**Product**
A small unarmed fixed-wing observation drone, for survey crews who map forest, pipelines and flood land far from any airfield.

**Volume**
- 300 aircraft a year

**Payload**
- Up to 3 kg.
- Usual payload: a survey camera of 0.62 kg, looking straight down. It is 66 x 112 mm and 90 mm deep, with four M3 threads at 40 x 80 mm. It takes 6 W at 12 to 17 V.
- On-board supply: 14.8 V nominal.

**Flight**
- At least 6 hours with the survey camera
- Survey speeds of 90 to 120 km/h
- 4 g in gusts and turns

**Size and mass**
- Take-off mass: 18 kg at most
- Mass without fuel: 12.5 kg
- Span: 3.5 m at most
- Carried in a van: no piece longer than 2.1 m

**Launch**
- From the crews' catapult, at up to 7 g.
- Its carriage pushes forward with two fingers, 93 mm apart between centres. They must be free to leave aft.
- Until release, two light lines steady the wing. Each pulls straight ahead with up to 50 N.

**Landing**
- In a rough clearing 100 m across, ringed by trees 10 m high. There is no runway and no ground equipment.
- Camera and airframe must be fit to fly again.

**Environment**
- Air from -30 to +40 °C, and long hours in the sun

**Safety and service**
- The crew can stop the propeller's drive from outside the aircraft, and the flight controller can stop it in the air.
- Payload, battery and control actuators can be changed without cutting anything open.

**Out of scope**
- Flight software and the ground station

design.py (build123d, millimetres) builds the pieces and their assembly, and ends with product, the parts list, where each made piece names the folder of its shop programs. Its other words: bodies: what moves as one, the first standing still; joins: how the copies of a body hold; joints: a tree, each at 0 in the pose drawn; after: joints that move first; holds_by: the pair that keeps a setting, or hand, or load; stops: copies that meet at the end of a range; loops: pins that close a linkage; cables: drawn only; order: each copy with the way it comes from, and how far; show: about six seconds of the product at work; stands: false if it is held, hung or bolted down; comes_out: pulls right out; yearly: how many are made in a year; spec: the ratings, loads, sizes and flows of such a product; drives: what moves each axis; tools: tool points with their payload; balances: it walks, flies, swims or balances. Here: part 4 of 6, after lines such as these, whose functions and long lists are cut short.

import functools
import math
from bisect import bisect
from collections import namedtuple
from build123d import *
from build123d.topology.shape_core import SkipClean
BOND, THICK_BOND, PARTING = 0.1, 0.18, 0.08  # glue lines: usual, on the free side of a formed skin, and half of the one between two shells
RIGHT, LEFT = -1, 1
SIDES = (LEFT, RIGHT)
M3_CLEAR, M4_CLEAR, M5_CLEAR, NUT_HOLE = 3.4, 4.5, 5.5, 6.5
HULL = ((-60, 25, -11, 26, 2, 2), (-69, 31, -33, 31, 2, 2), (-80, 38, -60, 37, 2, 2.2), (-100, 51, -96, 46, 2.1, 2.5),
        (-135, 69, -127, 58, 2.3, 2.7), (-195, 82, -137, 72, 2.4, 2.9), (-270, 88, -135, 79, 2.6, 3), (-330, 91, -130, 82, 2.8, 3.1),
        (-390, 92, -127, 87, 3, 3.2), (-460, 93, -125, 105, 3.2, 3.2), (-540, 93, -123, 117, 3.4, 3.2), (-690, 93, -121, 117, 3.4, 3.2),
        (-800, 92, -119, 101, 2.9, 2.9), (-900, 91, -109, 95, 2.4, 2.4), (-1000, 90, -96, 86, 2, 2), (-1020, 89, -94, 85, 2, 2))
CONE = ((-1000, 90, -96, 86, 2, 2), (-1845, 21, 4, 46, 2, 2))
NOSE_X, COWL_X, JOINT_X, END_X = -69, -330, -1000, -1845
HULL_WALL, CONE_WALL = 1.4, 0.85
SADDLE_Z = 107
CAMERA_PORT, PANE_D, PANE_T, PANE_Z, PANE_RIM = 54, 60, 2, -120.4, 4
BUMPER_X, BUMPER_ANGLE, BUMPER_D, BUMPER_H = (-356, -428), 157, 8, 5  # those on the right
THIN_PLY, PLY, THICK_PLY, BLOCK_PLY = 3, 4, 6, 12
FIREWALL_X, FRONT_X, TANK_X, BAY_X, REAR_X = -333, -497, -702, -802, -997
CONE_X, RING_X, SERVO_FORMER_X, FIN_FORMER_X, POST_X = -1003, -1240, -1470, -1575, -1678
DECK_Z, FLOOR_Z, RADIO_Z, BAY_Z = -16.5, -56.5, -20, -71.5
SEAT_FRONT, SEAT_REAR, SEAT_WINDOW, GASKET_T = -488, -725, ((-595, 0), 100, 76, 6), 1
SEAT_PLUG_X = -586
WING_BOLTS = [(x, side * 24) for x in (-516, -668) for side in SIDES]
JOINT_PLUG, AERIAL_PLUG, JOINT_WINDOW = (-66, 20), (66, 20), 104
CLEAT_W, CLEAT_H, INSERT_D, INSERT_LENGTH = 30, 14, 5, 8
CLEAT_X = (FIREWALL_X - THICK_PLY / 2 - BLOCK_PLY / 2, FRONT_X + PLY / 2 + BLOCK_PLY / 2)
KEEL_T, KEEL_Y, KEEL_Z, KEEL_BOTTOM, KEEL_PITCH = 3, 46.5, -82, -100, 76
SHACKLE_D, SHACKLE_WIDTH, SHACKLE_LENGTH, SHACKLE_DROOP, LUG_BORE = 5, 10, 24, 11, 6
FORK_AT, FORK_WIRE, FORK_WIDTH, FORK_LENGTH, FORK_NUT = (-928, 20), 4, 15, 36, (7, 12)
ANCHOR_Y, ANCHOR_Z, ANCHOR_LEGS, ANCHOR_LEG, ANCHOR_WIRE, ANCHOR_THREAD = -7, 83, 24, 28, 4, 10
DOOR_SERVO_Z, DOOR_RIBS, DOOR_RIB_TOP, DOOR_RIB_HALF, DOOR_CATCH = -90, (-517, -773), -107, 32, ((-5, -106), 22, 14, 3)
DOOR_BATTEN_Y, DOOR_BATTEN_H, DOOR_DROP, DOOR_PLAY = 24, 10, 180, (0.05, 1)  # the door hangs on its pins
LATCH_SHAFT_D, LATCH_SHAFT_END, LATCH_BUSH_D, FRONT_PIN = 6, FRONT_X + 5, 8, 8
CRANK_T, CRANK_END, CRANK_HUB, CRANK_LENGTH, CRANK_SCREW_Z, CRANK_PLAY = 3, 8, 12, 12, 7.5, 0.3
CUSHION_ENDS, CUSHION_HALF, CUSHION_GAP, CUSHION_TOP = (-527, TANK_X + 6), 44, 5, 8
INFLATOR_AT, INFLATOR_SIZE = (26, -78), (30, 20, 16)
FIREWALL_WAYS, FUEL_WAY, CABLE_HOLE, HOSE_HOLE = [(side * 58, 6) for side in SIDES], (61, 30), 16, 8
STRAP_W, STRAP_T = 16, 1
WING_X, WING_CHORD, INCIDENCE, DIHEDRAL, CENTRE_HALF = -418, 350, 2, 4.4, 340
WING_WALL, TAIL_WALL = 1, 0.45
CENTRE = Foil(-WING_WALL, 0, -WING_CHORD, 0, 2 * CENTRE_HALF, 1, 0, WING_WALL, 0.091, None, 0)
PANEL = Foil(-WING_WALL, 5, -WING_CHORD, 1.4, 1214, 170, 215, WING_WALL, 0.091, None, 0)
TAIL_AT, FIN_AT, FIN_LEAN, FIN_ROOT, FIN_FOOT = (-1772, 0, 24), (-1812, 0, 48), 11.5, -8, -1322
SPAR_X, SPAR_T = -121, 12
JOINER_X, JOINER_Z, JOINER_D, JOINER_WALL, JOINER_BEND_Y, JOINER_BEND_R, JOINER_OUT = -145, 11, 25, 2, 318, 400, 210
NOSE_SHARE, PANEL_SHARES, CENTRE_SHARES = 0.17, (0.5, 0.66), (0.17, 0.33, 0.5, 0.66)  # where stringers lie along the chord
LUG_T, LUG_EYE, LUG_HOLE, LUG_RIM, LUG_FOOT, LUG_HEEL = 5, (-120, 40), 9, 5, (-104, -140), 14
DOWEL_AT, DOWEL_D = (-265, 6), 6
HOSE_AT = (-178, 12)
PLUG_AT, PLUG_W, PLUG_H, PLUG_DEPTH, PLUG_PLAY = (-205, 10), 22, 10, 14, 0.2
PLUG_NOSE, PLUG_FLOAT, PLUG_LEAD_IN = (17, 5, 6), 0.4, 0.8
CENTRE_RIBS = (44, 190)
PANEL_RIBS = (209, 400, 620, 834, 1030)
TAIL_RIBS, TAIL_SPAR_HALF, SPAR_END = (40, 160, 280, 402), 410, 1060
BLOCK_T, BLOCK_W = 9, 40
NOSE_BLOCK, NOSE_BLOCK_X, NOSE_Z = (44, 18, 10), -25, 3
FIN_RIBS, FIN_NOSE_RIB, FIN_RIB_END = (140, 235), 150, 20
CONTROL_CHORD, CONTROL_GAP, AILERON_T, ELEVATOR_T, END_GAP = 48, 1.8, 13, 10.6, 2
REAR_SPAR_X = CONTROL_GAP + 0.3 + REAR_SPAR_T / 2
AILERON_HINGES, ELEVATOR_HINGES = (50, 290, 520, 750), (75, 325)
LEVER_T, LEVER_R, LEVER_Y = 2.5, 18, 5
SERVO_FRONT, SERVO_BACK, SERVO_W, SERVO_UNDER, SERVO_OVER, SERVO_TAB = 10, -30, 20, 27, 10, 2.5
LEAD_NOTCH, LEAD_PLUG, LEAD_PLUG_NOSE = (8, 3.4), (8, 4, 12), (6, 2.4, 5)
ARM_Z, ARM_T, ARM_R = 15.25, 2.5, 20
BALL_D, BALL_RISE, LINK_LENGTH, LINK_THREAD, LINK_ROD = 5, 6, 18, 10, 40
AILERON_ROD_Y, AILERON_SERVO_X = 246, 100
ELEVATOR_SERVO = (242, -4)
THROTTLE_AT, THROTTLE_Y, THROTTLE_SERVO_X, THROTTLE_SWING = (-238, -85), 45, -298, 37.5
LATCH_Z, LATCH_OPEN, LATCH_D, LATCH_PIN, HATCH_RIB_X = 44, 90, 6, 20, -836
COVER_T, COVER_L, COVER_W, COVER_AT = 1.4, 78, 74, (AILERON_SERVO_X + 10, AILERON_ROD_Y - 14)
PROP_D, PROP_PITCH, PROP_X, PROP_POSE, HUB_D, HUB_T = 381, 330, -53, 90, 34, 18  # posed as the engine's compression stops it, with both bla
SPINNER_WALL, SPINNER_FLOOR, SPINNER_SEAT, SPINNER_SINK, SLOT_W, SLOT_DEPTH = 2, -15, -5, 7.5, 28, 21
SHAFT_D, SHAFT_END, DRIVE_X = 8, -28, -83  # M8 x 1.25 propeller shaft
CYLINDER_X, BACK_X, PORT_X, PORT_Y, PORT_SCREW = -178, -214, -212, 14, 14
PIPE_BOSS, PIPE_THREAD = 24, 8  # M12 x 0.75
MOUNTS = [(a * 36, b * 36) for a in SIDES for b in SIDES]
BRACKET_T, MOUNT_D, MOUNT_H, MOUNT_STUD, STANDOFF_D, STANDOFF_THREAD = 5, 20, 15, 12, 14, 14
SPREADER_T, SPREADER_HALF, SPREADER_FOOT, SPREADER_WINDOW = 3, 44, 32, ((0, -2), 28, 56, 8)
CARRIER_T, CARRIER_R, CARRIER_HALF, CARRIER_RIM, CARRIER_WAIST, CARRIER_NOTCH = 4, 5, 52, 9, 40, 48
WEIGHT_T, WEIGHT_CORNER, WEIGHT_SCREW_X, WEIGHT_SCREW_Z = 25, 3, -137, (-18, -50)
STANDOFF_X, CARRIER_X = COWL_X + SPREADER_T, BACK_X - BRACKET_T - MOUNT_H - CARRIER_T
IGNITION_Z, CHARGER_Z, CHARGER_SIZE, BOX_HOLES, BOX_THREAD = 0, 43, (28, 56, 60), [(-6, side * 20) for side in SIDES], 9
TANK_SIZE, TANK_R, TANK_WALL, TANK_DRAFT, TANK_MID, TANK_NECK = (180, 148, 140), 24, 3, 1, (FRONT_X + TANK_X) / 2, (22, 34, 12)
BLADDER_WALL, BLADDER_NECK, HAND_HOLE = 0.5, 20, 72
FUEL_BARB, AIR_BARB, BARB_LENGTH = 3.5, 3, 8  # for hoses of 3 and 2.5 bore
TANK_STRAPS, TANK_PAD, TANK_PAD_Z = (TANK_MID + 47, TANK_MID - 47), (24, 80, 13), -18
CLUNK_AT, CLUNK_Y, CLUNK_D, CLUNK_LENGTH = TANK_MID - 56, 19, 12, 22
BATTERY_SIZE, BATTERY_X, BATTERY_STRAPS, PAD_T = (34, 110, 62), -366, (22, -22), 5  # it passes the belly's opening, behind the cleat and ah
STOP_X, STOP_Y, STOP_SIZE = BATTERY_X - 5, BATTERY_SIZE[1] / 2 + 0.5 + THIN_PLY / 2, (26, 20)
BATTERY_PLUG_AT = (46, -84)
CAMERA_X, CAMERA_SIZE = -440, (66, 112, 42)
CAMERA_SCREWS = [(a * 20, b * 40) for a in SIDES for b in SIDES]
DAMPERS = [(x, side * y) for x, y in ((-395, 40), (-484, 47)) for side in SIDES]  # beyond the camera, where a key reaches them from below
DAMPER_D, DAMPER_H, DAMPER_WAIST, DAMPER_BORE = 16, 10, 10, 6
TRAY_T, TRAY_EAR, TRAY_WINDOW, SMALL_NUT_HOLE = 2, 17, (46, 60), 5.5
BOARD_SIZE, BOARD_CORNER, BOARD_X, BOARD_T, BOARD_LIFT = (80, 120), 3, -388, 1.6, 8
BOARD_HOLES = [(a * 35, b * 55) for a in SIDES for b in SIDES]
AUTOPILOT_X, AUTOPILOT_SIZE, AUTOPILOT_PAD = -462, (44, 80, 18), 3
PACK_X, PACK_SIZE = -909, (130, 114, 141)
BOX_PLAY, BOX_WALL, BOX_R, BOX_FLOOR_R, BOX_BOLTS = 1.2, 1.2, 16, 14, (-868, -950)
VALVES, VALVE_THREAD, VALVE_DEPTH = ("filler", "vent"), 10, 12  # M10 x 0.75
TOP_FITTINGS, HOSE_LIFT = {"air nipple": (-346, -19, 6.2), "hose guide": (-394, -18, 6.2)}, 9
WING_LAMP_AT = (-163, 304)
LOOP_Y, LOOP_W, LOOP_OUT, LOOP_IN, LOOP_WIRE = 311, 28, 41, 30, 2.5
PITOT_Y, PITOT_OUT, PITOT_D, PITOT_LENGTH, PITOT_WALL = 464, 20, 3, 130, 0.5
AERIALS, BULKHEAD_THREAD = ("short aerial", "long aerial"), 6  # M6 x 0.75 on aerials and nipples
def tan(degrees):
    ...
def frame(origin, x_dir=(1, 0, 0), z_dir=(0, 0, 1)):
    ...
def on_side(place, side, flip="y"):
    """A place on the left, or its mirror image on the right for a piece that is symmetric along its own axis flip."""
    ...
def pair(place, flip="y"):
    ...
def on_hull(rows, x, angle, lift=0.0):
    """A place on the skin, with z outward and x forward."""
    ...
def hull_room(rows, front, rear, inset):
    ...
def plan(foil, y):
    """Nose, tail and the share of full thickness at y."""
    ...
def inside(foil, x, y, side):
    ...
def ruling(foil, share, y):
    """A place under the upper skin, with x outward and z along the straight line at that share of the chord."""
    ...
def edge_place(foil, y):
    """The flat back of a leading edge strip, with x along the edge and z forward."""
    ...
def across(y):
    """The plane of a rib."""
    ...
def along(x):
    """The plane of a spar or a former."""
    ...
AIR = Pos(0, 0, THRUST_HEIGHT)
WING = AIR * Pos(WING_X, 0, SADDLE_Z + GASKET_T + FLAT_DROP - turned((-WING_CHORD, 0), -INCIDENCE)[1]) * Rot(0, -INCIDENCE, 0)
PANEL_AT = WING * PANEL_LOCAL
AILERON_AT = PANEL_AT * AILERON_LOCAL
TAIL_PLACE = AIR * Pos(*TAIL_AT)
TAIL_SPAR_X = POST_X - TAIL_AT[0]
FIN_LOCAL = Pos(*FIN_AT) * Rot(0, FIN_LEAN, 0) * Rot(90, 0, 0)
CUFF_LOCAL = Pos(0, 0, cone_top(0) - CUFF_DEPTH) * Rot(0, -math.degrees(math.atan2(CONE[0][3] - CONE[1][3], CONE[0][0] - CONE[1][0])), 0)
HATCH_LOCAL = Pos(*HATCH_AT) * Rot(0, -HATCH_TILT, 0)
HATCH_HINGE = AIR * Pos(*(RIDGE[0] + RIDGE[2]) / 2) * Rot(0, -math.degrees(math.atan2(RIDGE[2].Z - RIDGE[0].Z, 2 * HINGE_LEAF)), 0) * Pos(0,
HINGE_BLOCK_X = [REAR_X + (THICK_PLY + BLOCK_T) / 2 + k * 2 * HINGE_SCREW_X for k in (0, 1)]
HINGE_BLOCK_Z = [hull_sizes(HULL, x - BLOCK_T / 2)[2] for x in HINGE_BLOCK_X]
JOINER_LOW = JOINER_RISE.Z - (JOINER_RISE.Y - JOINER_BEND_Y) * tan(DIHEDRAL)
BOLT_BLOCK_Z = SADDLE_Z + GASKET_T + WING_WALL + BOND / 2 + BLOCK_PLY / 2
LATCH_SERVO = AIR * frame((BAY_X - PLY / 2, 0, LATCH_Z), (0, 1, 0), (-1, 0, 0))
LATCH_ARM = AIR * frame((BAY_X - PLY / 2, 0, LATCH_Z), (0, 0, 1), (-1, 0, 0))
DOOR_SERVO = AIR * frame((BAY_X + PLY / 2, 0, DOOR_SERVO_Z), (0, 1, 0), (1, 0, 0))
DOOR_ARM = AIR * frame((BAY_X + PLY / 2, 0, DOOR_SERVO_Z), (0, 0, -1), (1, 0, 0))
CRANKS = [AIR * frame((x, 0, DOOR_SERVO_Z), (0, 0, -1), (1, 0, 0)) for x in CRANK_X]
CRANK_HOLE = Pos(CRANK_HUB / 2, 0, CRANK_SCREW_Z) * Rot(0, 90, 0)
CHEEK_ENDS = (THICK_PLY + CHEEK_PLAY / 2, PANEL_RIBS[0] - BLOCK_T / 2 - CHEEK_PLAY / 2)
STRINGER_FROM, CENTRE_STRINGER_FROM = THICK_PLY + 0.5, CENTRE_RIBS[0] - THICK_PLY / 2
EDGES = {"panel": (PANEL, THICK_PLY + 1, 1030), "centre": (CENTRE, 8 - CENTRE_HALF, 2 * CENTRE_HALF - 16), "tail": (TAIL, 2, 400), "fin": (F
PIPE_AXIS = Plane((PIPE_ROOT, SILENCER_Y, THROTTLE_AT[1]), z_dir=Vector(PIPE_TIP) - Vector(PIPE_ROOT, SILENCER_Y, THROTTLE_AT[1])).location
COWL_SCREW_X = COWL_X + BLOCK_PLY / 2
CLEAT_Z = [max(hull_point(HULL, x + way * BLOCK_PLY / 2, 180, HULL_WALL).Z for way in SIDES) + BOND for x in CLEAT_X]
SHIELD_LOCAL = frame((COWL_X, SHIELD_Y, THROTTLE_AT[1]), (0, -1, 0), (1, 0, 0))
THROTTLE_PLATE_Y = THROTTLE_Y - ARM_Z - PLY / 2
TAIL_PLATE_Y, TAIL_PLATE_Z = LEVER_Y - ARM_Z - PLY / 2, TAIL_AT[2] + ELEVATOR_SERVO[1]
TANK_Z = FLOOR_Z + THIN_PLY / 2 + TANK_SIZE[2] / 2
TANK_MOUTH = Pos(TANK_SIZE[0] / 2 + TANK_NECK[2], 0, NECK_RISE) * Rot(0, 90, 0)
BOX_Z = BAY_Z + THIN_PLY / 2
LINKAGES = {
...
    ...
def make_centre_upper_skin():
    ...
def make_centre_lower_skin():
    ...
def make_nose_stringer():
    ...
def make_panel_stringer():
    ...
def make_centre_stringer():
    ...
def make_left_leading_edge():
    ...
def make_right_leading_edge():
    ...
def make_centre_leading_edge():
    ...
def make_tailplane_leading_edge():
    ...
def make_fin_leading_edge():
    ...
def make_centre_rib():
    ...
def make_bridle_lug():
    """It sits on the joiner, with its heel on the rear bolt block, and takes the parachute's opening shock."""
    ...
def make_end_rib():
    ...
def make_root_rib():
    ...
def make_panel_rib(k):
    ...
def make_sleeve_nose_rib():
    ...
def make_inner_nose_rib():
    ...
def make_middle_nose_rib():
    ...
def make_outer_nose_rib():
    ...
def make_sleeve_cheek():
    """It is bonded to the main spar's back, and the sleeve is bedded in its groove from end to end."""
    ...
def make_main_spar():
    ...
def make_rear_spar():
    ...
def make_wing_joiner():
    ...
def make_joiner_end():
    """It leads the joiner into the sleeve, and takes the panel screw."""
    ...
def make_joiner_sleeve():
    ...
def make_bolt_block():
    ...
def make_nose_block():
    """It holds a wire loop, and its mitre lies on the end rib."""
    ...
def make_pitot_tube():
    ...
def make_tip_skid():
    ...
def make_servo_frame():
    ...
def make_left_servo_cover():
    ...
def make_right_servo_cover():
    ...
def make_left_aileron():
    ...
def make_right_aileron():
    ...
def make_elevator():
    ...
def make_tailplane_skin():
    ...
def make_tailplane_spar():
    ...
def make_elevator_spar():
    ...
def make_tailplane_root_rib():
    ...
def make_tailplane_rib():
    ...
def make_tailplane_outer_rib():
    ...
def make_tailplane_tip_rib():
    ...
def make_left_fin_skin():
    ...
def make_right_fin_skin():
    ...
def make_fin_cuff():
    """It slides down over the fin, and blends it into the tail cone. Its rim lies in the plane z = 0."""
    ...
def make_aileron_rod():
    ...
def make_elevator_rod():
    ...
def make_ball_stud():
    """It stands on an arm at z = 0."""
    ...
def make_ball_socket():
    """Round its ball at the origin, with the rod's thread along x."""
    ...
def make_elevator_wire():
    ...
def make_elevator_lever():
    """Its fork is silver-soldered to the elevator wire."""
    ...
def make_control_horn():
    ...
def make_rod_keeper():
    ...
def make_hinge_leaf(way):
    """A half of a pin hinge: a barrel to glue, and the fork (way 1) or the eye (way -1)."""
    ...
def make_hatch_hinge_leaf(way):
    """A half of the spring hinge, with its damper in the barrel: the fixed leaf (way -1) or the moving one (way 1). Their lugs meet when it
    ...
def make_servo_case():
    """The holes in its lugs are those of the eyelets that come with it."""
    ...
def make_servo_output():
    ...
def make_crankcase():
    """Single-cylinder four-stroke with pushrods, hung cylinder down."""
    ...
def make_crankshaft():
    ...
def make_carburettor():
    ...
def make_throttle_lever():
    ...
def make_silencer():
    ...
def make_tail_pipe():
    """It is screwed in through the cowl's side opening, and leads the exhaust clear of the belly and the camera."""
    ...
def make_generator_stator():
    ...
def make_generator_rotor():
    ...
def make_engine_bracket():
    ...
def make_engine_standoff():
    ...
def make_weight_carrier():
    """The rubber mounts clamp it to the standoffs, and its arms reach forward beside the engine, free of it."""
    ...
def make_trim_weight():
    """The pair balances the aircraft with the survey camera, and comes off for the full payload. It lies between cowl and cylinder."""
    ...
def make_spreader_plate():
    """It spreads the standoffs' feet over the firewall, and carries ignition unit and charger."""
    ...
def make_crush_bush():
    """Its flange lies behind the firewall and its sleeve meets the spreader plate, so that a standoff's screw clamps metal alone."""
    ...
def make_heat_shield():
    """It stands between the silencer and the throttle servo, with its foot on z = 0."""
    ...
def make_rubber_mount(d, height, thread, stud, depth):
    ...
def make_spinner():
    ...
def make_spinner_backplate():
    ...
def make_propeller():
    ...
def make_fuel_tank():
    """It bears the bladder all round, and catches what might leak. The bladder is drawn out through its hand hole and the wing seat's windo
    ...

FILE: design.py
def make_strap(width, height, radius):
    """A hook-and-loop strap round a load and the deck that it lies on, which is at y = 0."""
    with BuildPart() as strap:
        with BuildSketch() as face:
            for more, mode in ((STRAP_T, Mode.ADD), (0, Mode.SUBTRACT)):
                with BuildSketch(mode=mode) as loop:
                    with Locations((0, -more)):
                        Rectangle(width + 2 * more, height + 2 * more, align=(Align.CENTER, Align.MIN))
                    fillet(loop.vertices().group_by(Axis.Y)[-1], radius + more)
        extrude(amount=STRAP_W / 2, both=True)
    return strap.part


def make_case(length, width, height, radius=3, tapped=()):
    """A bought box, standing on z = 0."""
    with BuildPart() as case:
        with BuildSketch():
            RectangleRounded(length, width, radius)
        extrude(amount=height)
        fillet(case.edges().group_by(Axis.Z)[-1], radius * 0.8)
        for x, y in tapped:
            bore(Pos(x, y, 0) * Rot(180, 0, 0), 3, BOX_THREAD)
    return case.part


def make_battery():
    with BuildPart() as battery:
        Box(*BATTERY_SIZE)
        fillet(battery.edges().filter_by(Axis.Y), 3)
    return battery.part


def make_camera():
    with BuildPart() as camera:
        with BuildSketch():
            RectangleRounded(*CAMERA_SIZE[:2], 6)
        extrude(amount=-CAMERA_SIZE[2])
        revolve(steps((62, -42, -52), (58, -52, -84), (60, -84, -90)), Axis.Z)
        bore(Pos(0, 0, -90) * Rot(180, 0, 0), 48, 2)
        for x, y in CAMERA_SCREWS:
            bore(Pos(x, y, 0), 3, 7)
    return camera.part


def make_pane():
    with BuildPart() as pane:
        revolve(steps((PANE_D, 0, PANE_T)), Axis.Z)
    return pane.part


def make_payload_tray():
    """It hangs on four captive dampers, and comes out through the belly with what it carries."""
    with BuildPart() as tray:
        with BuildSketch():
            RectangleRounded(*CAMERA_SIZE[:2], 6)
            for x, y in DAMPERS:
                SlotCenterPoint(((x - CAMERA_X) * 0.75, y - math.copysign(2, y)), (x - CAMERA_X, y), TRAY_EAR)
            window((0, 0), *TRAY_WINDOW)
            holes(DAMPER_WAIST, *((x - CAMERA_X, y) for x, y in DAMPERS))
            holes(M3_CLEAR, *CAMERA_SCREWS)
        extrude(amount=TRAY_T / 2, both=True)
    return tray.part


def make_parachute():
    """Packed in its bag, which gives over the heads of the box's screws."""
    with BuildPart() as pack:
        add(make_case(*PACK_SIZE, 24))
        fillet(pack.edges().group_by(Axis.Z)[0], BOX_FLOOR_R)
        for x in BOX_BOLTS:
            bore(Pos(x - PACK_X, 0, 0) * Rot(180, 0, 0), 9, 2.5)
    return pack.part


def make_shackle():
    """Its pin lies along y, and its bow toward -x."""
    half = (SHACKLE_WIDTH + SHACKLE_D) / 2
    bow = make_staple(SHACKLE_D, 2 * half, SHACKLE_LENGTH - half)
    with BuildPart() as shackle:
        add(frame((half - SHACKLE_LENGTH, 0, 0), (0, 1, 0), (-1, 0, 0)) * bow)
        for side in SIDES:
            rod((0, side * (SHACKLE_WIDTH / 2 - 0.2), 0), (0, side * (half + SHACKLE_D / 2 + 0.2), 0), 2 * SHACKLE_D)
        rod((0, -2 * half, 0), (0, 0, 0), SHACKLE_D + 0.2, Mode.SUBTRACT)
        rod((0, 0, 0), (0, 2 * half, 0), SHACKLE_D, Mode.SUBTRACT)
    return shackle.part


def make_quick_link():
    straight = FORK_LENGTH - FORK_WIDTH
    with BuildPart() as link:
        with BuildSketch():
            SlotCenterToCenter(straight, FORK_WIDTH + FORK_WIRE)
            SlotCenterToCenter(straight, FORK_WIDTH - FORK_WIRE, mode=Mode.SUBTRACT)
        extrude(amount=FORK_WIRE / 2, both=True)
        fillet(link.edges().filter_by(Plane.XY), 0.45 * FORK_WIRE)
        with BuildSketch(Plane.YZ):
            with Locations((FORK_WIDTH / 2, 0)):
                RegularPolygon(FORK_NUT[0] / 2, 6, major_radius=False)
        extrude(amount=FORK_NUT[1] / 2, both=True)
    return link.part


def cushion_top(side):
    """The cushion is a U of two lobes, with the latch shaft between them. Each lobe's top panel stays under the tank floor."""
    top = FLOOR_Z - THIN_PLY / 2
    block(CUSHION_ENDS, (side * CUSHION_GAP, side * CUSHION_HALF), (top, top - CUSHION_TOP))
    for x in TANK_STRAPS:
        block((x - 9, x + 9), (-50, 50), (top - STRAP_T - 0.2, top), Mode.SUBTRACT)


def inflator(play=0.0, mode=Mode.ADD):
    (y, z), (length, width, height) = INFLATOR_AT, INFLATOR_SIZE
    block((CUSHION_ENDS[0] + play, CUSHION_ENDS[0] - length - play), (y - width / 2 - play, y + width / 2 + play), (FLOOR_Z - CUSHION_TOP, z - height / 2 - play), mode)


def make_landing_cushion():
    with BuildPart() as cushion:
        cushion_top(LEFT)
        inflator()
    return cushion.part


def make_cushion_panel():
    with BuildPart() as panel:
        cushion_top(RIGHT)
    return panel.part


def make_cushion_bag():
    """Folded."""
    with BuildPart() as bag:
        add(hull_room(HULL, *CUSHION_ENDS, HULL_WALL + BOND))
        block((0, JOINT_X), (-CUSHION_HALF, CUSHION_HALF), (FLOOR_Z - THIN_PLY / 2 - CUSHION_TOP - BOND, -140), Mode.INTERSECT)
        inflator(2 * BOND, Mode.SUBTRACT)
        block((0, JOINT_X), (-CUSHION_GAP, CUSHION_GAP), (0, DOOR_SERVO_Z - CUSHION_GAP), Mode.SUBTRACT)
        for side in SIDES:
            block((0, JOINT_X), (side * DOOR_BATTEN_Y - THIN_PLY, side * DOOR_BATTEN_Y + THIN_PLY), (door_floor(TANK_X) + DOOR_BATTEN_H, -140), Mode.SUBTRACT)
    return bag.part


def make_power_board():
    with BuildPart() as board:
        with BuildSketch():
            RectangleRounded(*BOARD_SIZE, BOARD_CORNER)
            holes(3.2, *BOARD_HOLES)
        extrude(amount=BOARD_T)
    return board.part


def make_fitting(*rows, way=0):
    """A round fitting: its flange stands on the skin at z = 0, and its shank passes a hole. way is the bore of an open one."""
    with BuildPart() as fitting:
        revolve(steps(*rows), Axis.Z)
        fillet(fitting.edges().group_by(Axis.Z)[-1].filter_by(GeomType.CIRCLE), min((rows[-1][2] - rows[-1][1]) * 0.9, (rows[-1][0] - way) * 0.4))
        if way:
            rod((0, 0, rows[0][1]), (0, 0, rows[-1][2]), way, Mode.SUBTRACT)
    return fitting.part


def make_switch(d, depth):
    return make_fitting((d, -depth, 0), (d + 3, 0, 1.5), (d - 2, 1.5, 4))


def make_valve():
    return make_fitting((FUEL_BARB, -VALVE_DEPTH - BARB_LENGTH, -VALVE_DEPTH), (VALVE_THREAD, -VALVE_DEPTH, 0), (VALVE_THREAD + 4, 0, 2), (VALVE_THREAD + 1, 2, 11))


def make_aerial(corners):
    with BuildPart() as aerial:
        revolve(steps((BULKHEAD_THREAD, -10, 0), (10, 0, 5)), Axis.Z)
        for foot, tip in zip(((0, 0, 2), *corners), corners):
            rod(foot, tip, 5)
        for knee in corners[:-1]:
            with Locations(knee):
                Sphere(4)
    return aerial.part


def make_plug(way):
    """The plug (way 1) or the socket (way -1) of a blind-mating connector; they meet at z = 0. Its contacts float, and a cut corner keys it."""
    width, height, length = PLUG_NOSE
    play = PLUG_FLOAT * (way < 0)
    with BuildPart() as plug:
        block((-PLUG_W / 2, PLUG_W / 2), (-PLUG_H / 2, PLUG_H / 2), (0, way * PLUG_DEPTH))
        with BuildSketch() as nose:
            Rectangle(width + 2 * play, height + 2 * play)
            chamfer(nose.vertices().group_by(Axis.X)[0].sort_by(Axis.Y)[0], 2)
        extrude(amount=-length - play, mode=Mode.ADD if way > 0 else Mode.SUBTRACT)
        if way > 0:
            chamfer(plug.edges().group_by(Axis.Z)[0], PLUG_LEAD_IN)
    return plug.part


def make_lead_plug(way):
    """The plug on a servo's own lead (way 1) or its socket on the loom (way -1); they meet at z = 0, and a cut corner keys them."""
    width, height, length = LEAD_PLUG
    play = BOND * (way < 0)
    with BuildPart() as plug:
        block((-width / 2, width / 2), (-height / 2, height / 2), (0, way * length))
        with BuildSketch() as nose:
            Rectangle(*(size + 2 * play for size in LEAD_PLUG_NOSE[:2]))
            chamfer(nose.vertices().group_by(Axis.X)[0].sort_by(Axis.Y)[0], 1)
        extrude(amount=-LEAD_PLUG_NOSE[2] - play, mode=Mode.ADD if way > 0 else Mode.SUBTRACT)
    return plug.part


def make_hose_socket():
    """The coupler's spigot finds its funnel as the panel slides home."""
    with BuildPart() as socket:
        revolve(steps((HOSE_HOLE - 2 * BOND, 0, 12), (AIR_BARB, 12, 12 + BARB_LENGTH)), Axis.Z)
        rod((0, 0, 0), (0, 0, 12 + BARB_LENGTH), 2, Mode.SUBTRACT)
        rod((0, 0, 0), (0, 0, BARB_LENGTH + 1), AIR_BARB - 0.1, Mode.SUBTRACT)
        Cone(3, 1, 2, align=(Align.CENTER, Align.CENTER, Align.MIN), mode=Mode.SUBTRACT)
    return socket.part


def make_hose_post(barbed):
    """An elbow that takes the pitot hose from aft, or an eye that leads it."""
    inner = ((AIR_BARB, -10 - BARB_LENGTH, -10),) * barbed
    with BuildPart() as post:
        add(make_fitting(*inner, (BULKHEAD_THREAD, -10, 0), (10, 0, 2), (8, 2, HOSE_LIFT + 5)))
        if barbed:
            rod((0, 0, HOSE_LIFT), (-4 - BARB_LENGTH, 0, HOSE_LIFT), AIR_BARB)
            rod((0, 0, HOSE_LIFT), (0, 0, -10 - BARB_LENGTH), 2, Mode.SUBTRACT)
        rod((0.5 if barbed else 6, 0, HOSE_LIFT), (-4 - BARB_LENGTH, 0, HOSE_LIFT), 2 if barbed else 4.6, Mode.SUBTRACT)
    return post.part


# ---------------------------------------------------------------- standard parts

def make_cap_screw(d, length):
    """ISO 4762"""
    head, key = {3: (5.5, 2.5), 4: (7, 3), 5: (8.5, 4)}[d]
    with BuildPart() as screw:
        revolve(steps((d, -length, 0), (head, 0, d)), Axis.Z)
        chamfer(screw.edges().filter_by(GeomType.CIRCLE).sort_by(Axis.Z)[0], d * 0.12)
        with BuildSketch(Plane.XY.offset(d)):
            RegularPolygon(key / 2, 6, major_radius=False)
        extrude(amount=-0.55 * d, mode=Mode.SUBTRACT)
    return screw.part


def make_button_screw(d, length):
    """ISO 7380"""
    r, head, height, key = d / 2, 0.95 * d, 0.55 * d, {3: 2, 4: 2.5}[d]
    with BuildPart() as screw:
        with BuildSketch(Plane.XZ):
            Polygon((0, -length), (0.77 * r, -length), (r, 0.12 * d - length), (r, 0), (head, 0), (head, 0.15 * height), (0.91 * head, 0.4 * height),
                    (0.41 * head, height), (0, height), align=None)
        revolve(axis=Axis.Z)
        with BuildSketch(Plane.XY.offset(height)):
            RegularPolygon(key / 2, 6, major_radius=False)
        extrude(amount=-0.6 * height, mode=Mode.SUBTRACT)
    return screw.part


def make_tapping_screw(d, length):
    head, height = {2.2: (4.2, 1.8), 2.9: (5.5, 2.4)}[d]
    with BuildPart() as screw:
        with BuildSketch(Plane.XZ):
            Polygon((0, -length), (d / 10, -length), (d / 2, 0.8 * d - length), (d / 2, 0), (head / 2, 0), (head / 2, 0.6 * height), (head / 3, height), (0, height), align=None)
        revolve(axis=Axis.Z)
        with BuildSketch(Plane.XY.offset(height)):
            Rectangle(head / 2, 0.6)
            Rectangle(0.6, head / 2)
        extrude(amount=-height / 2, mode=Mode.SUBTRACT)
    return screw.part


def make_nut(d, flats, height, collar=0):
    with BuildPart() as nut:
        with BuildSketch():
            RegularPolygon(flats / 2, 6, major_radius=False)
        extrude(amount=height)
        if collar:
            rod((0, 0, height), (0, 0, height + collar), 0.9 * flats)
        bore(Pos(0, 0, height + collar), d, height + collar)
    return nut.part


def make_ring(hole, *rows):
    """A washer, bush, grommet or T-nut."""
    with BuildPart() as ring:
        revolve(steps(*rows), Axis.Z)
        rod((0, 0, rows[0][1]), (0, 0, rows[-1][2]), hole, Mode.SUBTRACT)
    return ring.part


def make_threaded_rod(d, length):
    with BuildPart() as stud:
        revolve(steps((d, -length, 0)), Axis.Z)
        chamfer(stud.edges().filter_by(GeomType.CIRCLE).sort_by(Axis.Z)[0], d * 0.12)
    return stud.part


def make_pin(d, length):
    """ISO 2338"""
    with BuildPart() as pin:
        revolve(steps((d, 0, length)), Axis.Z)
        chamfer(pin.edges().filter_by(GeomType.CIRCLE), d / 10)
    return pin.part


# ---------------------------------------------------------------- where the copies stand

ON_SHAFT = AIR * Rot(PROP_POSE, 0, 0) * frame((0, 0, 0), (0, 0, 1), (1, 0, 0))
FORWARD, AFT, UP, DOWN = Rot(0, 90, 0), Rot(0, -90, 0), Rot(0, 0, 0), Rot(180, 0, 0)
SERVOS = [servo_place(link) for link in LINKAGES.values()] + [LATCH_SERVO, DOOR_SERVO]
ARMS = [arm_place(link) for link in LINKAGES.values()] + [LATCH_ARM, DOOR_ARM]
COVER_PLACE = AILERON_AT * Pos(0, 0, WING_WALL - AILERON_T / 2)
JOINT_PLUGS = [AIR * frame((JOINT_X, *at), (0, 0, 1), (-1, 0, 0)) for at in (JOINT_PLUG, AERIAL_PLUG)]
PLUGS = pair(PANEL_AT * frame((PLUG_AT[0], 0, PLUG_AT[1]), (1, 0, 0), (0, 1, 0))) + JOINT_PLUGS[:1]
SEAT_PLUG = AIR * frame((SEAT_PLUG_X, (SEAT_WINDOW[2] - PLUG_W) / 2 - BOND, SADDLE_Z - PLUG_H / 2), (0, 1, 0), (-1, 0, 0))
BATTERY_PLUG = AIR * frame((FIREWALL_X - (THICK_PLY + PLUG_H + BOND) / 2, *BATTERY_PLUG_AT), (0, 1, 0), (0, 0, -1))
LEAD_PLUGS = [*pair(COVER_PLACE * frame((AILERON_SERVO_X, AILERON_ROD_Y - ARM_Z - LEAD_PLUG[2], SERVO_W + (LEAD_PLUG[1] + BOND) / 2), (1, 0, 0), (0, -1, 0))),
              AIR * frame((TAIL_AT[0] + ELEVATOR_SERVO[0] + 2 * LEAD_PLUG[2], TAIL_PLATE_Y + (PLY + LEAD_PLUG[1] + BOND) / 2, TAIL_PLATE_Z - (SERVO_W + LEAD_PLUG[0]) / 2 - 1),
                          (0, 0, 1), (-1, 0, 0))]
SHACKLE = WING * Pos(LUG_EYE[0], 0, LUG_EYE[1] - (LUG_BORE - SHACKLE_D) / 2) * Rot(0, -SHACKLE_DROOP, 0)
SHACKLE_HALF = SHACKLE_WIDTH / 2 + SHACKLE_D + 0.2
SHACKLE_PIN = SHACKLE * Pos(0, -SHACKLE_HALF, 0) * Rot(90, 0, 0)
PACK_TOP = BOX_Z + BOX_WALL + PACK_SIZE[2]
FORK = AIR * Pos(*FORK_AT, PACK_TOP + (FORK_NUT[0] + FORK_WIRE) / 4) * Rot(math.degrees(math.asin((FORK_NUT[0] - FORK_WIRE) / 2 / FORK_WIDTH)), 0, 0)
RISER_EYE = AIR * Pos(BAY_X, ANCHOR_Y, ANCHOR_Z - 9 + ANCHOR_LEG)
THROTTLE = LINKAGES["throttle"]
BALL_STUDS = [in_plane(THROTTLE, end) * Pos(0, ARM_T / 2, 0) * Rot(-90, 0, 0) for end in rod_ends(THROTTLE)]
BALL_LINK = rod_place(THROTTLE) * Pos(-rod_length(THROTTLE) / 2, ARM_T / 2 + BALL_RISE, 0) * Rot(-90, 0, 0)
NOSE_STRINGERS = pair(PANEL_AT * ruling(PANEL, NOSE_SHARE, STRINGER_FROM))
PANEL_STRINGERS = [on_side(PANEL_AT * ruling(PANEL, share, STRINGER_FROM), side) for side in SIDES for share in PANEL_SHARES]
CENTRE_STRINGERS = [on_side(WING * ruling(CENTRE, share, CENTRE_STRINGER_FROM), side) for side in SIDES for share in CENTRE_SHARES]
EDGE_PLACES = {name: edge_place(foil, first) for name, (foil, first, _) in EDGES.items()}
TAIL_PIPE = AIR * PIPE_AXIS * Pos(0, 0, PIPE_BOSS)
HINGES = [(aileron_place, side, y) for side in SIDES for y in AILERON_HINGES] + [(elevator_place, side, y) for side in SIDES for y in ELEVATOR_HINGES]
STOPPER = AIR * Pos(TANK_MID, 0, TANK_Z) * TANK_MOUTH
WING_LAMPS = pair(WING * Pos(*WING_LAMP_AT, -inside(CENTRE, *WING_LAMP_AT, -1) - WING_WALL - THICK_BOND) * Rot(0, INCIDENCE, 0) * DOWN)
PITOT = on_side(PANEL_AT * Pos(plan(PANEL, PITOT_Y)[0] + PITOT_OUT, PITOT_Y, NOSE_Z) * AFT, RIGHT)
HOSE_COUPLER = on_side(PANEL_AT * frame((HOSE_AT[0], 0, HOSE_AT[1]), (1, 0, 0), (0, 1, 0)), RIGHT)
IGNITION, CHARGER = (AIR * Pos(STANDOFF_X, 0, z) * FORWARD for z in (IGNITION_Z, CHARGER_Z))
AUTOPILOT = AIR * Pos(AUTOPILOT_X, 0, DECK_Z + THIN_PLY / 2 + AUTOPILOT_PAD)
RADIO = AIR * Pos((TANK_X + BAY_X) / 2, 0, RADIO_Z - THIN_PLY / 2) * Rot(0, 180, 0)
CLUNK_DROP = TANK_SIZE[2] / 2 - TANK_WALL - BOND - BLADDER_WALL - CLUNK_Y * tan(TANK_DRAFT) - CLUNK_D / 2
CLUNK = AIR * Pos(CLUNK_AT, CLUNK_Y, TANK_Z - CLUNK_DROP) * FORWARD


def at(x, y, z, way=UP):
    return AIR * Pos(x, y, z) * way


def behind_skin(place, wall):
    return AIR * place * Pos(0, 0, -wall - THICK_BOND) * DOWN


def station(x):
    return AIR * along(x)


if __name__ == "__main__":
    servo_case, servo_output, keeper = make_servo_case(), make_servo_output(), make_rod_keeper()
    fixed_leaf, moving_leaf, horn = make_hinge_leaf(1), make_hinge_leaf(-1), make_control_horn()
    centre_rib, end_rib, root_rib = make_centre_rib(), make_end_rib(), make_root_rib()
    sleeve_rib, inner_rib, middle_rib, outer_rib, tip_rib = (make_panel_rib(k) for k in range(5))
    main_spar, rear_spar, sleeve, servo_frame = make_main_spar(), make_rear_spar(), make_joiner_sleeve(), make_servo_frame()
    bolt_block, nose_block, loop, skid, cleat = make_bolt_block(), make_nose_block(), make_wing_loop(), make_tip_skid(), make_cleat()
    sleeve_nose_rib, inner_nose_rib, middle_nose_rib, outer_nose_rib = make_sleeve_nose_rib(), make_inner_nose_rib(), make_middle_nose_rib(), make_outer_nose_rib()
    nose_stringer, panel_stringer, centre_stringer, cheek = make_nose_stringer(), make_panel_stringer(), make_centre_stringer(), make_sleeve_cheek()
    tail_skin, tail_edge, elevator = make_tailplane_skin(), make_tailplane_leading_edge(), make_elevator()
    tail_root_rib, tail_inner_rib, tail_outer_rib, tail_tip_rib = make_tailplane_root_rib(), make_tailplane_rib(), make_tailplane_outer_rib(), make_tailplane_tip_rib()
    cone_batten, door_batten, hinge_block = make_cone_batten(), make_door_batten(), make_hinge_block()
    ball_stud, ball_socket, link_nut, latch_pin = make_ball_stud(), make_ball_socket(), make_nut(3, 5.5, 2.4), make_ring(3, (LATCH_D, 0, LATCH_PIN))
    aileron_rod, standoff, plug, socket = make_aileron_rod(), make_engine_standoff(), make_plug(1), make_plug(-1)
    engine_mount, damper_sleeve = make_rubber_mount(MOUNT_D, MOUNT_H, 5, MOUNT_STUD, 7), make_ring(4.2, (DAMPER_BORE, 0, DAMPER_H))
    damper = make_ring(DAMPER_BORE, (DAMPER_WAIST, 0, TRAY_T / 2), (DAMPER_D, TRAY_T / 2, DAMPER_H / 2))
    lamp, keel = make_fitting((5.9, -9, 0), (9, 0, 1), (7, 1, 4)), make_launch_keel()
    drain_nipple = make_fitting((FUEL_BARB, -10 - BARB_LENGTH, -10), (BULKHEAD_THREAD, -10, 0), (10, 0, 2), (8, 2, 13), way=2.5)
    cable_grommet, hose_grommet = (make_ring(way, (d + 1.6, -5, -3), (d, -3, 3), (d + 5, 3, 5)) for way, d in ((10, CABLE_HOLE), (5, HOSE_HOLE)))
    tank_strap = make_strap(TANK_SIZE[1], TANK_SIZE[2] + THIN_PLY, TANK_R - 2)
    tank_pad, battery_stop, doubler = make_case(*TANK_PAD, 1), make_battery_stop(), make_servo_doubler()
    battery_strap = make_strap(BATTERY_SIZE[0], BATTERY_SIZE[2] + PAD_T + THIN_PLY, 3)
    m3x10, m4x12, m5x10, m5x16, m5x25 = (make_cap_screw(*size) for size in ((3, 10), (4, 12), (5, 10), (5, 16), (5, 25)))
    m3x6, cleat_screw, m4x6, m4x16 = (make_button_screw(*size) for size in ((3, 6), (3, 10), (4, 6), (4, 16)))
    small_t_nut, wide_washer, insert = make_ring(4, (13, -1, 0), (SMALL_NUT_HOLE, 0, THIN_PLY)), make_ring(4.3, (12, 0, 1)), make_ring(3, (INSERT_D, 0, INSERT_LENGTH))
    short_screw, servo_screw, cowl_screw = (make_tapping_screw(*size) for size in ((2.2, 6.5), (2.2, 9.5), (2.9, 13)))
    washer, t_nut, spacer = make_ring(5.3, (10, 0, 1)), make_ring(5, (15, -1.2, 0), (NUT_HOLE, 0, 5.5)), make_ring(3, (6, 0, BOARD_LIFT))
    bulkhead_nut, m3_nut, joiner_end = make_nut(BULKHEAD_THREAD, 8, 2), make_nut(3, 5.5, 2.4, 1.6), make_joiner_end()
    crush_bush, packer, crank, valve, m3x16, crank_screw = make_crush_bush(), make_anchor_packer(), make_latch_crank(), make_valve(), make_cap_screw(3, 16), make_cap_screw(3, 8)
    lead_plug, lead_socket, valve_nut, bumper = make_lead_plug(1), make_lead_plug(-1), make_nut(VALVE_THREAD, 12, 2), make_bumper()
    m4_nut, wave_washer, dowel = make_nut(4, 7, 3.2, 1.8), make_ring(3.2, (7, 0, 0.5)), make_pin(DOWEL_D, 16)
    trim_weight, m5x12 = make_trim_weight(), make_cap_screw(5, 12)
    assembly = Compound(children=[
        AIR * make_left_pod_shell(),  # Left fuselage shell-1
        AIR * make_right_pod_shell(),  # Right fuselage shell-1
        AIR * make_left_cowl(),  # Left cowl-1
        AIR * make_right_cowl(),  # Right cowl-1
        AIR * across(0) * make_cowl_spine(),  # Cowl spine-1
        AIR * across(0) * make_cowl_keel(),  # Cowl keel-1
        AIR * make_left_cone_shell(),  # Left cone shell-1
        AIR * make_right_cone_shell(),  # Right cone shell-1
        *[AIR * batten_place(angle) * cone_batten for angle in (0, 180)],  # Cone batten
        at(END_X, 0, sum(CONE[-1][2:4]) / 2, AFT) * make_tail_cap(),  # Tail cap-1
        AIR * HATCH_LOCAL * make_hatch(),  # Parachute hatch-1
        AIR * make_top_cover(),  # Top cover-1
        AIR * make_left_cover_rail(),  # Left cover rail-1
        AIR * make_right_cover_rail(),  # Right cover rail-1
        AIR * make_tail_servo_cover(),  # Tail servo cover-1
        AIR * make_tail_servo_frame(),  # Tail servo frame-1
        AIR * make_camera_cover(),  # Camera cover-1
        AIR * make_window_frame(),  # Window frame-1
        at(CAMERA_X, 0, PANE_Z) * make_pane(),  # Window pane-1
        *[AIR * on_hull(HULL, x, side * BUMPER_ANGLE) * bumper for x in BUMPER_X for side in SIDES],  # Bumper
        AIR * make_cushion_door(),  # Cushion door-1
        *[AIR * across(side * DOOR_BATTEN_Y) * door_batten for side in SIDES],  # Door batten
        station(DOOR_RIBS[0]) * make_door_front_rib(),  # Door front rib-1
        station(DOOR_RIBS[1]) * make_door_rib(),  # Door rib-1
        CRANKS[1] * make_latch_shaft(),  # Latch shaft-1
        *[place * crank for place in CRANKS],  # Latch crank
        *[place * CRANK_HOLE * crank_screw for place in CRANKS],  # Crank screw with thread lock
        at(FRONT_X - PLY / 2, 0, DOOR_SERVO_Z, FORWARD) * make_ring(LATCH_SHAFT_D + BOND, (LATCH_BUSH_D + 4, -1, 0), (LATCH_BUSH_D, 0, PLY + 1)),  # Latch bush-1
        CRANKS[0] * Pos(ARM_R, 0, 0) * DOWN * make_ring(3, (LATCH_D, 0, FRONT_PIN)),  # Front latch pin-1
        station(FIREWALL_X) * make_firewall(),  # Firewall-1
        station(COWL_SCREW_X) * make_cowl_ring(),  # Cowl ring-1

        station(FRONT_X) * make_front_former(),  # Front former-1
        station(TANK_X) * make_tank_former(),  # Tank former-1
        station(BAY_X) * make_bay_former(),  # Bay former-1
        station(REAR_X) * make_rear_former(),  # Rear former-1
        station(CONE_X) * make_cone_former(),  # Cone former-1
        station(RING_X) * make_cone_ring(),  # Cone ring-1
        station(SERVO_FORMER_X) * make_servo_former(),  # Servo former-1
        station(FIN_FORMER_X) * make_fin_former(),  # Fin former-1
        station(POST_X) * make_fin_post(),  # Fin post-1
        station(POST_X) * make_tail_saddle(),  # Tail saddle-1
        station(HATCH_RIB_X) * make_hatch_rib(),  # Hatch rib-1
        AIR * across(0) * make_hatch_spine(),  # Hatch spine-1
        *[Pos(0, 0, z) * station(x) * hinge_block for x, z in zip(HINGE_BLOCK_X, HINGE_BLOCK_Z)],  # Hinge block
        AIR * make_parachute_box(),  # Parachute box-1
        *[AIR * across(side * KEEL_Y) * keel for side in SIDES],  # Launch keel
        *[Pos(0, 0, z) * station(x) * cleat for x, z in zip(CLEAT_X, CLEAT_Z)],  # Cleat
        at(0, 0, DECK_Z) * make_equipment_deck(),  # Equipment deck-1
        *[at(STOP_X, 0, DECK_Z - THIN_PLY / 2, across(side * STOP_Y)) * battery_stop for side in SIDES],  # Battery stop
        at(0, 0, FLOOR_Z) * make_tank_floor(),  # Tank floor-1
        at(0, 0, RADIO_Z) * make_radio_deck(),  # Radio deck-1
        at(0, 0, BAY_Z) * make_bay_floor(),  # Bay floor-1
        at(0, 0, SADDLE_Z - THICK_PLY / 2) * make_wing_seat(),  # Wing seat-1
        AIR * make_left_seat_rail(),  # Left seat rail-1
        AIR * make_right_seat_rail(),  # Right seat rail-1
        at(0, 0, SADDLE_Z + GASKET_T / 2) * make_seat_gasket(),  # Seat gasket-1
        at(BAY_X, ANCHOR_Y, ANCHOR_Z) * make_anchor_block(),  # Anchor block-1
        *[at(BAY_X + way * ANCHOR_LEGS / 2, ANCHOR_Y, ANCHOR_Z + (THICK_PLY + BLOCK_T) / 2) * packer for way in SIDES],  # Anchor packer
        RISER_EYE * make_riser_eye(),  # Riser eye-1
        at(THROTTLE_SERVO_X, 0, THROTTLE_AT[1], across(THROTTLE_PLATE_Y)) * make_throttle_plate(),  # Throttle plate-1
        at(TAIL_AT[0] + ELEVATOR_SERVO[0], 0, TAIL_PLATE_Z, across(TAIL_PLATE_Y)) * make_elevator_plate(),  # Elevator plate-1
        *[place * Pos(0, 0, -PLY - THICK_PLY / 2) * doubler for place in SERVOS[2:]],  # Servo doubler
        WING * make_centre_upper_skin(),  # Centre upper skin-1
        WING * make_centre_lower_skin(),  # Centre lower skin-1
        *[WING * across(side * y) * centre_rib for y in CENTRE_RIBS for side in SIDES],  # Centre rib
        *[place * end_rib for place in pair(PANEL_AT * across(-THICK_PLY / 2), "z")],  # End rib
        WING * Pos(JOINER_X, 0, JOINER_LOW) * make_wing_joiner(),  # Wing joiner-1
        WING * across(0) * make_bridle_lug(),  # Bridle lug-1
        WING * across(0) * Pos(*LUG_EYE) * make_ring(LUG_BORE, (LUG_HOLE - BOND, -LUG_T / 2, LUG_T / 2), (LUG_HOLE + 3, LUG_T / 2, LUG_T / 2 + 1)),  # Lug bush-1
        SHACKLE * make_shackle(),  # Shackle-1
        SHACKLE_PIN * make_fitting((SHACKLE_D, -2 * SHACKLE_HALF, 0), (SHACKLE_D + 3, 0, 5)),  # Shackle pin-1
        FORK * make_quick_link(),  # Quick link-1
        WING * EDGE_PLACES["centre"] * make_centre_leading_edge(),  # Centre leading edge-1
        *[place * centre_stringer for place in CENTRE_STRINGERS],  # Centre stringer
        *[place * joiner_end for place in pair(PANEL_AT * frame((JOINER_X, JOINER_OUT + 2 * BOND, JOINER_Z), (0, 0, -1), (0, 1, 0)))],  # Joiner end
        *[at(x, 0, BOLT_BLOCK_Z) * bolt_block for x, _ in WING_BOLTS[::2]],  # Bolt block
        *[place * nose_block for place in pair(WING * Pos(NOSE_BLOCK_X, LOOP_Y, NOSE_Z), "x")],  # Nose block
        *[place * loop for place in pair(WING * frame((LOOP_OUT - LOOP_W / 2, LOOP_Y, NOSE_Z), (0, 1, 0), (1, 0, 0)))],  # Wing loop
        PANEL_AT * make_left_upper_skin(),  # Left upper skin-1
        PANEL_AT * make_left_lower_skin(),  # Left lower skin-1
        on_side(PANEL_AT, RIGHT) * make_right_upper_skin(),  # Right upper skin-1
        on_side(PANEL_AT, RIGHT) * make_right_lower_skin(),  # Right lower skin-1
        *[place * root_rib for place in pair(PANEL_AT * across(THICK_PLY / 2), "z")],  # Root rib
        *[place * sleeve_rib for place in pair(PANEL_AT * across(PANEL_RIBS[0]), "z")],  # Sleeve rib
        *[place * inner_rib for place in pair(PANEL_AT * across(PANEL_RIBS[1]), "z")],  # Inner rib
        *[place * middle_rib for place in pair(PANEL_AT * across(PANEL_RIBS[2]), "z")],  # Middle rib
        *[place * outer_rib for place in pair(PANEL_AT * across(PANEL_RIBS[3]), "z")],  # Outer rib
        *[place * tip_rib for place in pair(PANEL_AT * across(PANEL_RIBS[4]), "z")],  # Tip rib
        *[place * sleeve_nose_rib for place in pair(PANEL_AT * across(PANEL_RIBS[0]), "z")],  # Sleeve nose rib
        *[place * inner_nose_rib for place in pair(PANEL_AT * across(PANEL_RIBS[1]), "z")],  # Inner nose rib
        *[place * middle_nose_rib for place in pair(PANEL_AT * across(PANEL_RIBS[2]), "z")],  # Middle nose rib
        *[place * outer_nose_rib for place in pair(PANEL_AT * across(PANEL_RIBS[3]), "z")],  # Outer nose rib
        PANEL_AT * EDGE_PLACES["panel"] * make_left_leading_edge(),  # Left leading edge-1
        on_side(PANEL_AT * EDGE_PLACES["panel"], RIGHT, "x") * make_right_leading_edge(),  # Right leading edge-1
        *[place * nose_stringer for place in NOSE_STRINGERS],  # Nose stringer
        *[place * panel_stringer for place in PANEL_STRINGERS],  # Panel stringer
        *[place * cheek for place in pair(PANEL_AT * frame((SPAR_X - SPAR_T / 2, sum(CHEEK_ENDS) / 2, JOINER_Z), (0, 1, 0), (-1, 0, 0)))],  # Sleeve cheek
        *[place * main_spar for place in pair(PANEL_AT * along(SPAR_X), "z")],  # Main spar
        *[place * rear_spar for place in pair(AILERON_AT * along(REAR_SPAR_X), "z")],  # Rear spar
        *[place * sleeve for place in pair(PANEL_AT * frame((JOINER_X, 0, JOINER_Z), (0, 0, -1), (0, 1, 0)))],  # Joiner sleeve
        *[place * servo_frame for place in pair(COVER_PLACE * Pos(*COVER_AT, THICK_PLY / 2))],  # Servo frame
        COVER_PLACE * make_left_servo_cover(),  # Left servo cover-1
        on_side(COVER_PLACE, RIGHT) * make_right_servo_cover(),  # Right servo cover-1
        *[place * skid for place in pair(PANEL_AT * skid_place())],  # Tip skid
        PITOT * make_pitot_tube(),  # Pitot tube-1
        HOSE_COUPLER * make_ring(2, (AIR_BARB, -THICK_PLY - BARB_LENGTH, -THICK_PLY), (HOSE_HOLE - 2 * BOND, -THICK_PLY, 0), (AIR_BARB, 0, BARB_LENGTH)),  # Hose coupler-1
        HOSE_COUPLER * make_hose_socket(),  # Hose socket-1
        aileron_place(LEFT) * make_left_aileron(),  # Left aileron-1
        aileron_place(RIGHT) * make_right_aileron(),  # Right aileron-1
        *[TAIL_PLACE * way * tail_skin for way in (UP, DOWN)],  # Tailplane skin
        TAIL_PLACE * along(TAIL_SPAR_X) * make_tailplane_spar(),  # Tailplane spar-1
        TAIL_PLACE * along(REAR_SPAR_X) * make_elevator_spar(),  # Elevator spar-1
        *[TAIL_PLACE * way * EDGE_PLACES["tail"] * tail_edge for way in (UP, DOWN)],  # Tailplane leading edge
        *[TAIL_PLACE * across(side * TAIL_RIBS[0]) * tail_root_rib for side in SIDES],  # Tailplane root rib
        *[TAIL_PLACE * across(side * TAIL_RIBS[1]) * tail_inner_rib for side in SIDES],  # Tailplane rib
        *[TAIL_PLACE * across(side * TAIL_RIBS[2]) * tail_outer_rib for side in SIDES],  # Tailplane outer rib
        *[TAIL_PLACE * across(side * TAIL_RIBS[3]) * tail_tip_rib for side in SIDES],  # Tailplane tip rib
        *[elevator_place(LEFT, way) * elevator for way in (UP, DOWN)],  # Elevator
        elevator_place(LEFT) * make_elevator_wire(),  # Elevator wire-1
        elevator_place(LEFT, across(LEVER_Y)) * make_elevator_lever(),  # Elevator lever-1
        AIR * FIN_LOCAL * make_left_fin_skin(),  # Left fin skin-1
        AIR * FIN_LOCAL * make_right_fin_skin(),  # Right fin skin-1
        AIR * CUFF_LOCAL * make_fin_cuff(),  # Fin cuff-1
        AIR * FIN_LOCAL * EDGE_PLACES["fin"] * make_fin_leading_edge(),  # Fin leading edge-1
        at(0, 0, FIN_NOSE_RIB) * make_fin_nose_rib(),  # Fin nose rib-1
        at(0, 0, FIN_RIBS[0]) * make_lower_fin_rib(),  # Lower fin rib-1
        at(0, 0, FIN_RIBS[1]) * make_upper_fin_rib(),  # Upper fin rib-1
        *[place(side, Pos(0, y, 0), False) * fixed_leaf for place, side, y in HINGES],  # Hinge fork
        *[place(side, Pos(0, y, 0)) * moving_leaf for place, side, y in HINGES],  # Hinge eye
        *[aileron_place(side, Pos(0, AILERON_ROD_Y, 0)) * horn for side in SIDES],  # Control horn
        *[place * servo_case for place in SERVOS],  # Servo case
        *[place * servo_output for place in ARMS],  # Servo output
        *[rod_place(LINKAGES[name]) * aileron_rod for name in ("left aileron", "right aileron")],  # Aileron rod
        rod_place(LINKAGES["elevator"]) * make_elevator_rod(),  # Elevator rod-1
        BALL_LINK * Pos(LINK_ROD / 2, 0, 0) * FORWARD * make_threaded_rod(3, LINK_ROD),  # Throttle rod-1
        *[place * ball_stud for place in BALL_STUDS],  # Ball stud
        *[BALL_LINK * Rot(0, 0, turn) * Pos(-rod_length(THROTTLE) / 2, 0, 0) * ball_socket for turn in (180, 0)],  # Ball socket
        *[BALL_LINK * Rot(0, 0, turn) * Pos(LINK_LENGTH - rod_length(THROTTLE) / 2, 0, 0) * FORWARD * link_nut for turn in (180, 0)],  # Link nut
        *[place * Pos(0, 0, -ARM_T) * DOWN * m3_nut for place in BALL_STUDS],  # Ball nut
        *[place * keeper for link in LINKAGES.values() if link is not THROTTLE for place in keeper_places(link)],  # Rod keeper
        *[arm * Pos(ARM_R, 0, ARM_Z + ARM_T / 2) * latch_pin for arm in (LATCH_ARM, DOOR_ARM)],  # Latch pin
        *[arm * Pos(ARM_R, 0, ARM_Z - ARM_T / 2) * DOWN * m3x6 for arm in (LATCH_ARM, DOOR_ARM)],  # Latch screw with thread lock
        *[place * Pos(ARM_R, 0, CRANK_T) * m3x6 for place in CRANKS],  # Latch screw with thread lock
        HATCH_HINGE * make_hatch_hinge_leaf(-1),  # Hatch hinge base-1
        HATCH_HINGE * make_hatch_hinge_leaf(1),  # Hatch hinge leaf-1
        AIR * make_crankcase(),  # Engine-1
        ON_SHAFT * make_crankshaft(),  # Crankshaft-1
        AIR * make_carburettor(),  # Carburettor-1
        THROTTLE.place * make_throttle_lever(),  # Throttle lever-1
        AIR * make_silencer(),  # Silencer-1
        TAIL_PIPE * make_tail_pipe(),  # Tail pipe-1
        AIR * FORWARD * make_generator_stator(),  # Generator stator-1
        ON_SHAFT * make_generator_rotor(),  # Generator rotor-1
        ON_SHAFT * make_spinner_backplate(),  # Spinner backplate-1
        ON_SHAFT * make_propeller(),  # Propeller-1
        ON_SHAFT * Pos(0, 0, PROP_X + HUB_T / 2) * make_ring(8.4, (24, 0, 2)),  # Propeller washer-1
        ON_SHAFT * Pos(0, 0, PROP_X + HUB_T / 2 + 2) * make_nut(SHAFT_D, 13, 6.8, 2.4),  # Propeller nut-1
        ON_SHAFT * make_spinner(),  # Spinner-1
        ON_SHAFT * Pos(0, 0, SPINNER_SEAT) * make_cap_screw(4, 30),  # Spinner screw with thread lock-1
        station(BACK_X - BRACKET_T / 2) * make_engine_bracket(),  # Engine bracket-1
        station(COWL_X + SPREADER_T / 2) * make_spreader_plate(),  # Spreader plate-1
        *[at(COWL_X - THICK_PLY, y, z, FORWARD) * crush_bush for y, z in MOUNTS],  # Crush bush
        *[at(STANDOFF_X, y, z, FORWARD) * standoff for y, z in MOUNTS],  # Engine standoff
        station(CARRIER_X) * make_weight_carrier(),  # Weight carrier-1
        *[AIR * across(side * (CARRIER_HALF - WEIGHT_T / 2)) * trim_weight for side in SIDES],  # Trim weight
        *[at(CARRIER_X + CARRIER_T, y, z, FORWARD) * engine_mount for y, z in MOUNTS],  # Rubber mount
        AIR * SHIELD_LOCAL * make_heat_shield(),  # Heat shield-1
        IGNITION * make_case(36, 56, 22, tapped=BOX_HOLES),  # Ignition unit-1
        CHARGER * make_case(*CHARGER_SIZE, tapped=BOX_HOLES),  # Charger-1
        *[at(FIREWALL_X, y, z, FORWARD) * cable_grommet for y, z in FIREWALL_WAYS],  # Cable grommet
        at(FIREWALL_X, *FUEL_WAY, FORWARD) * hose_grommet,  # Hose grommet-1
        at(TANK_MID, 0, TANK_Z) * make_fuel_tank(),  # Fuel tank-1
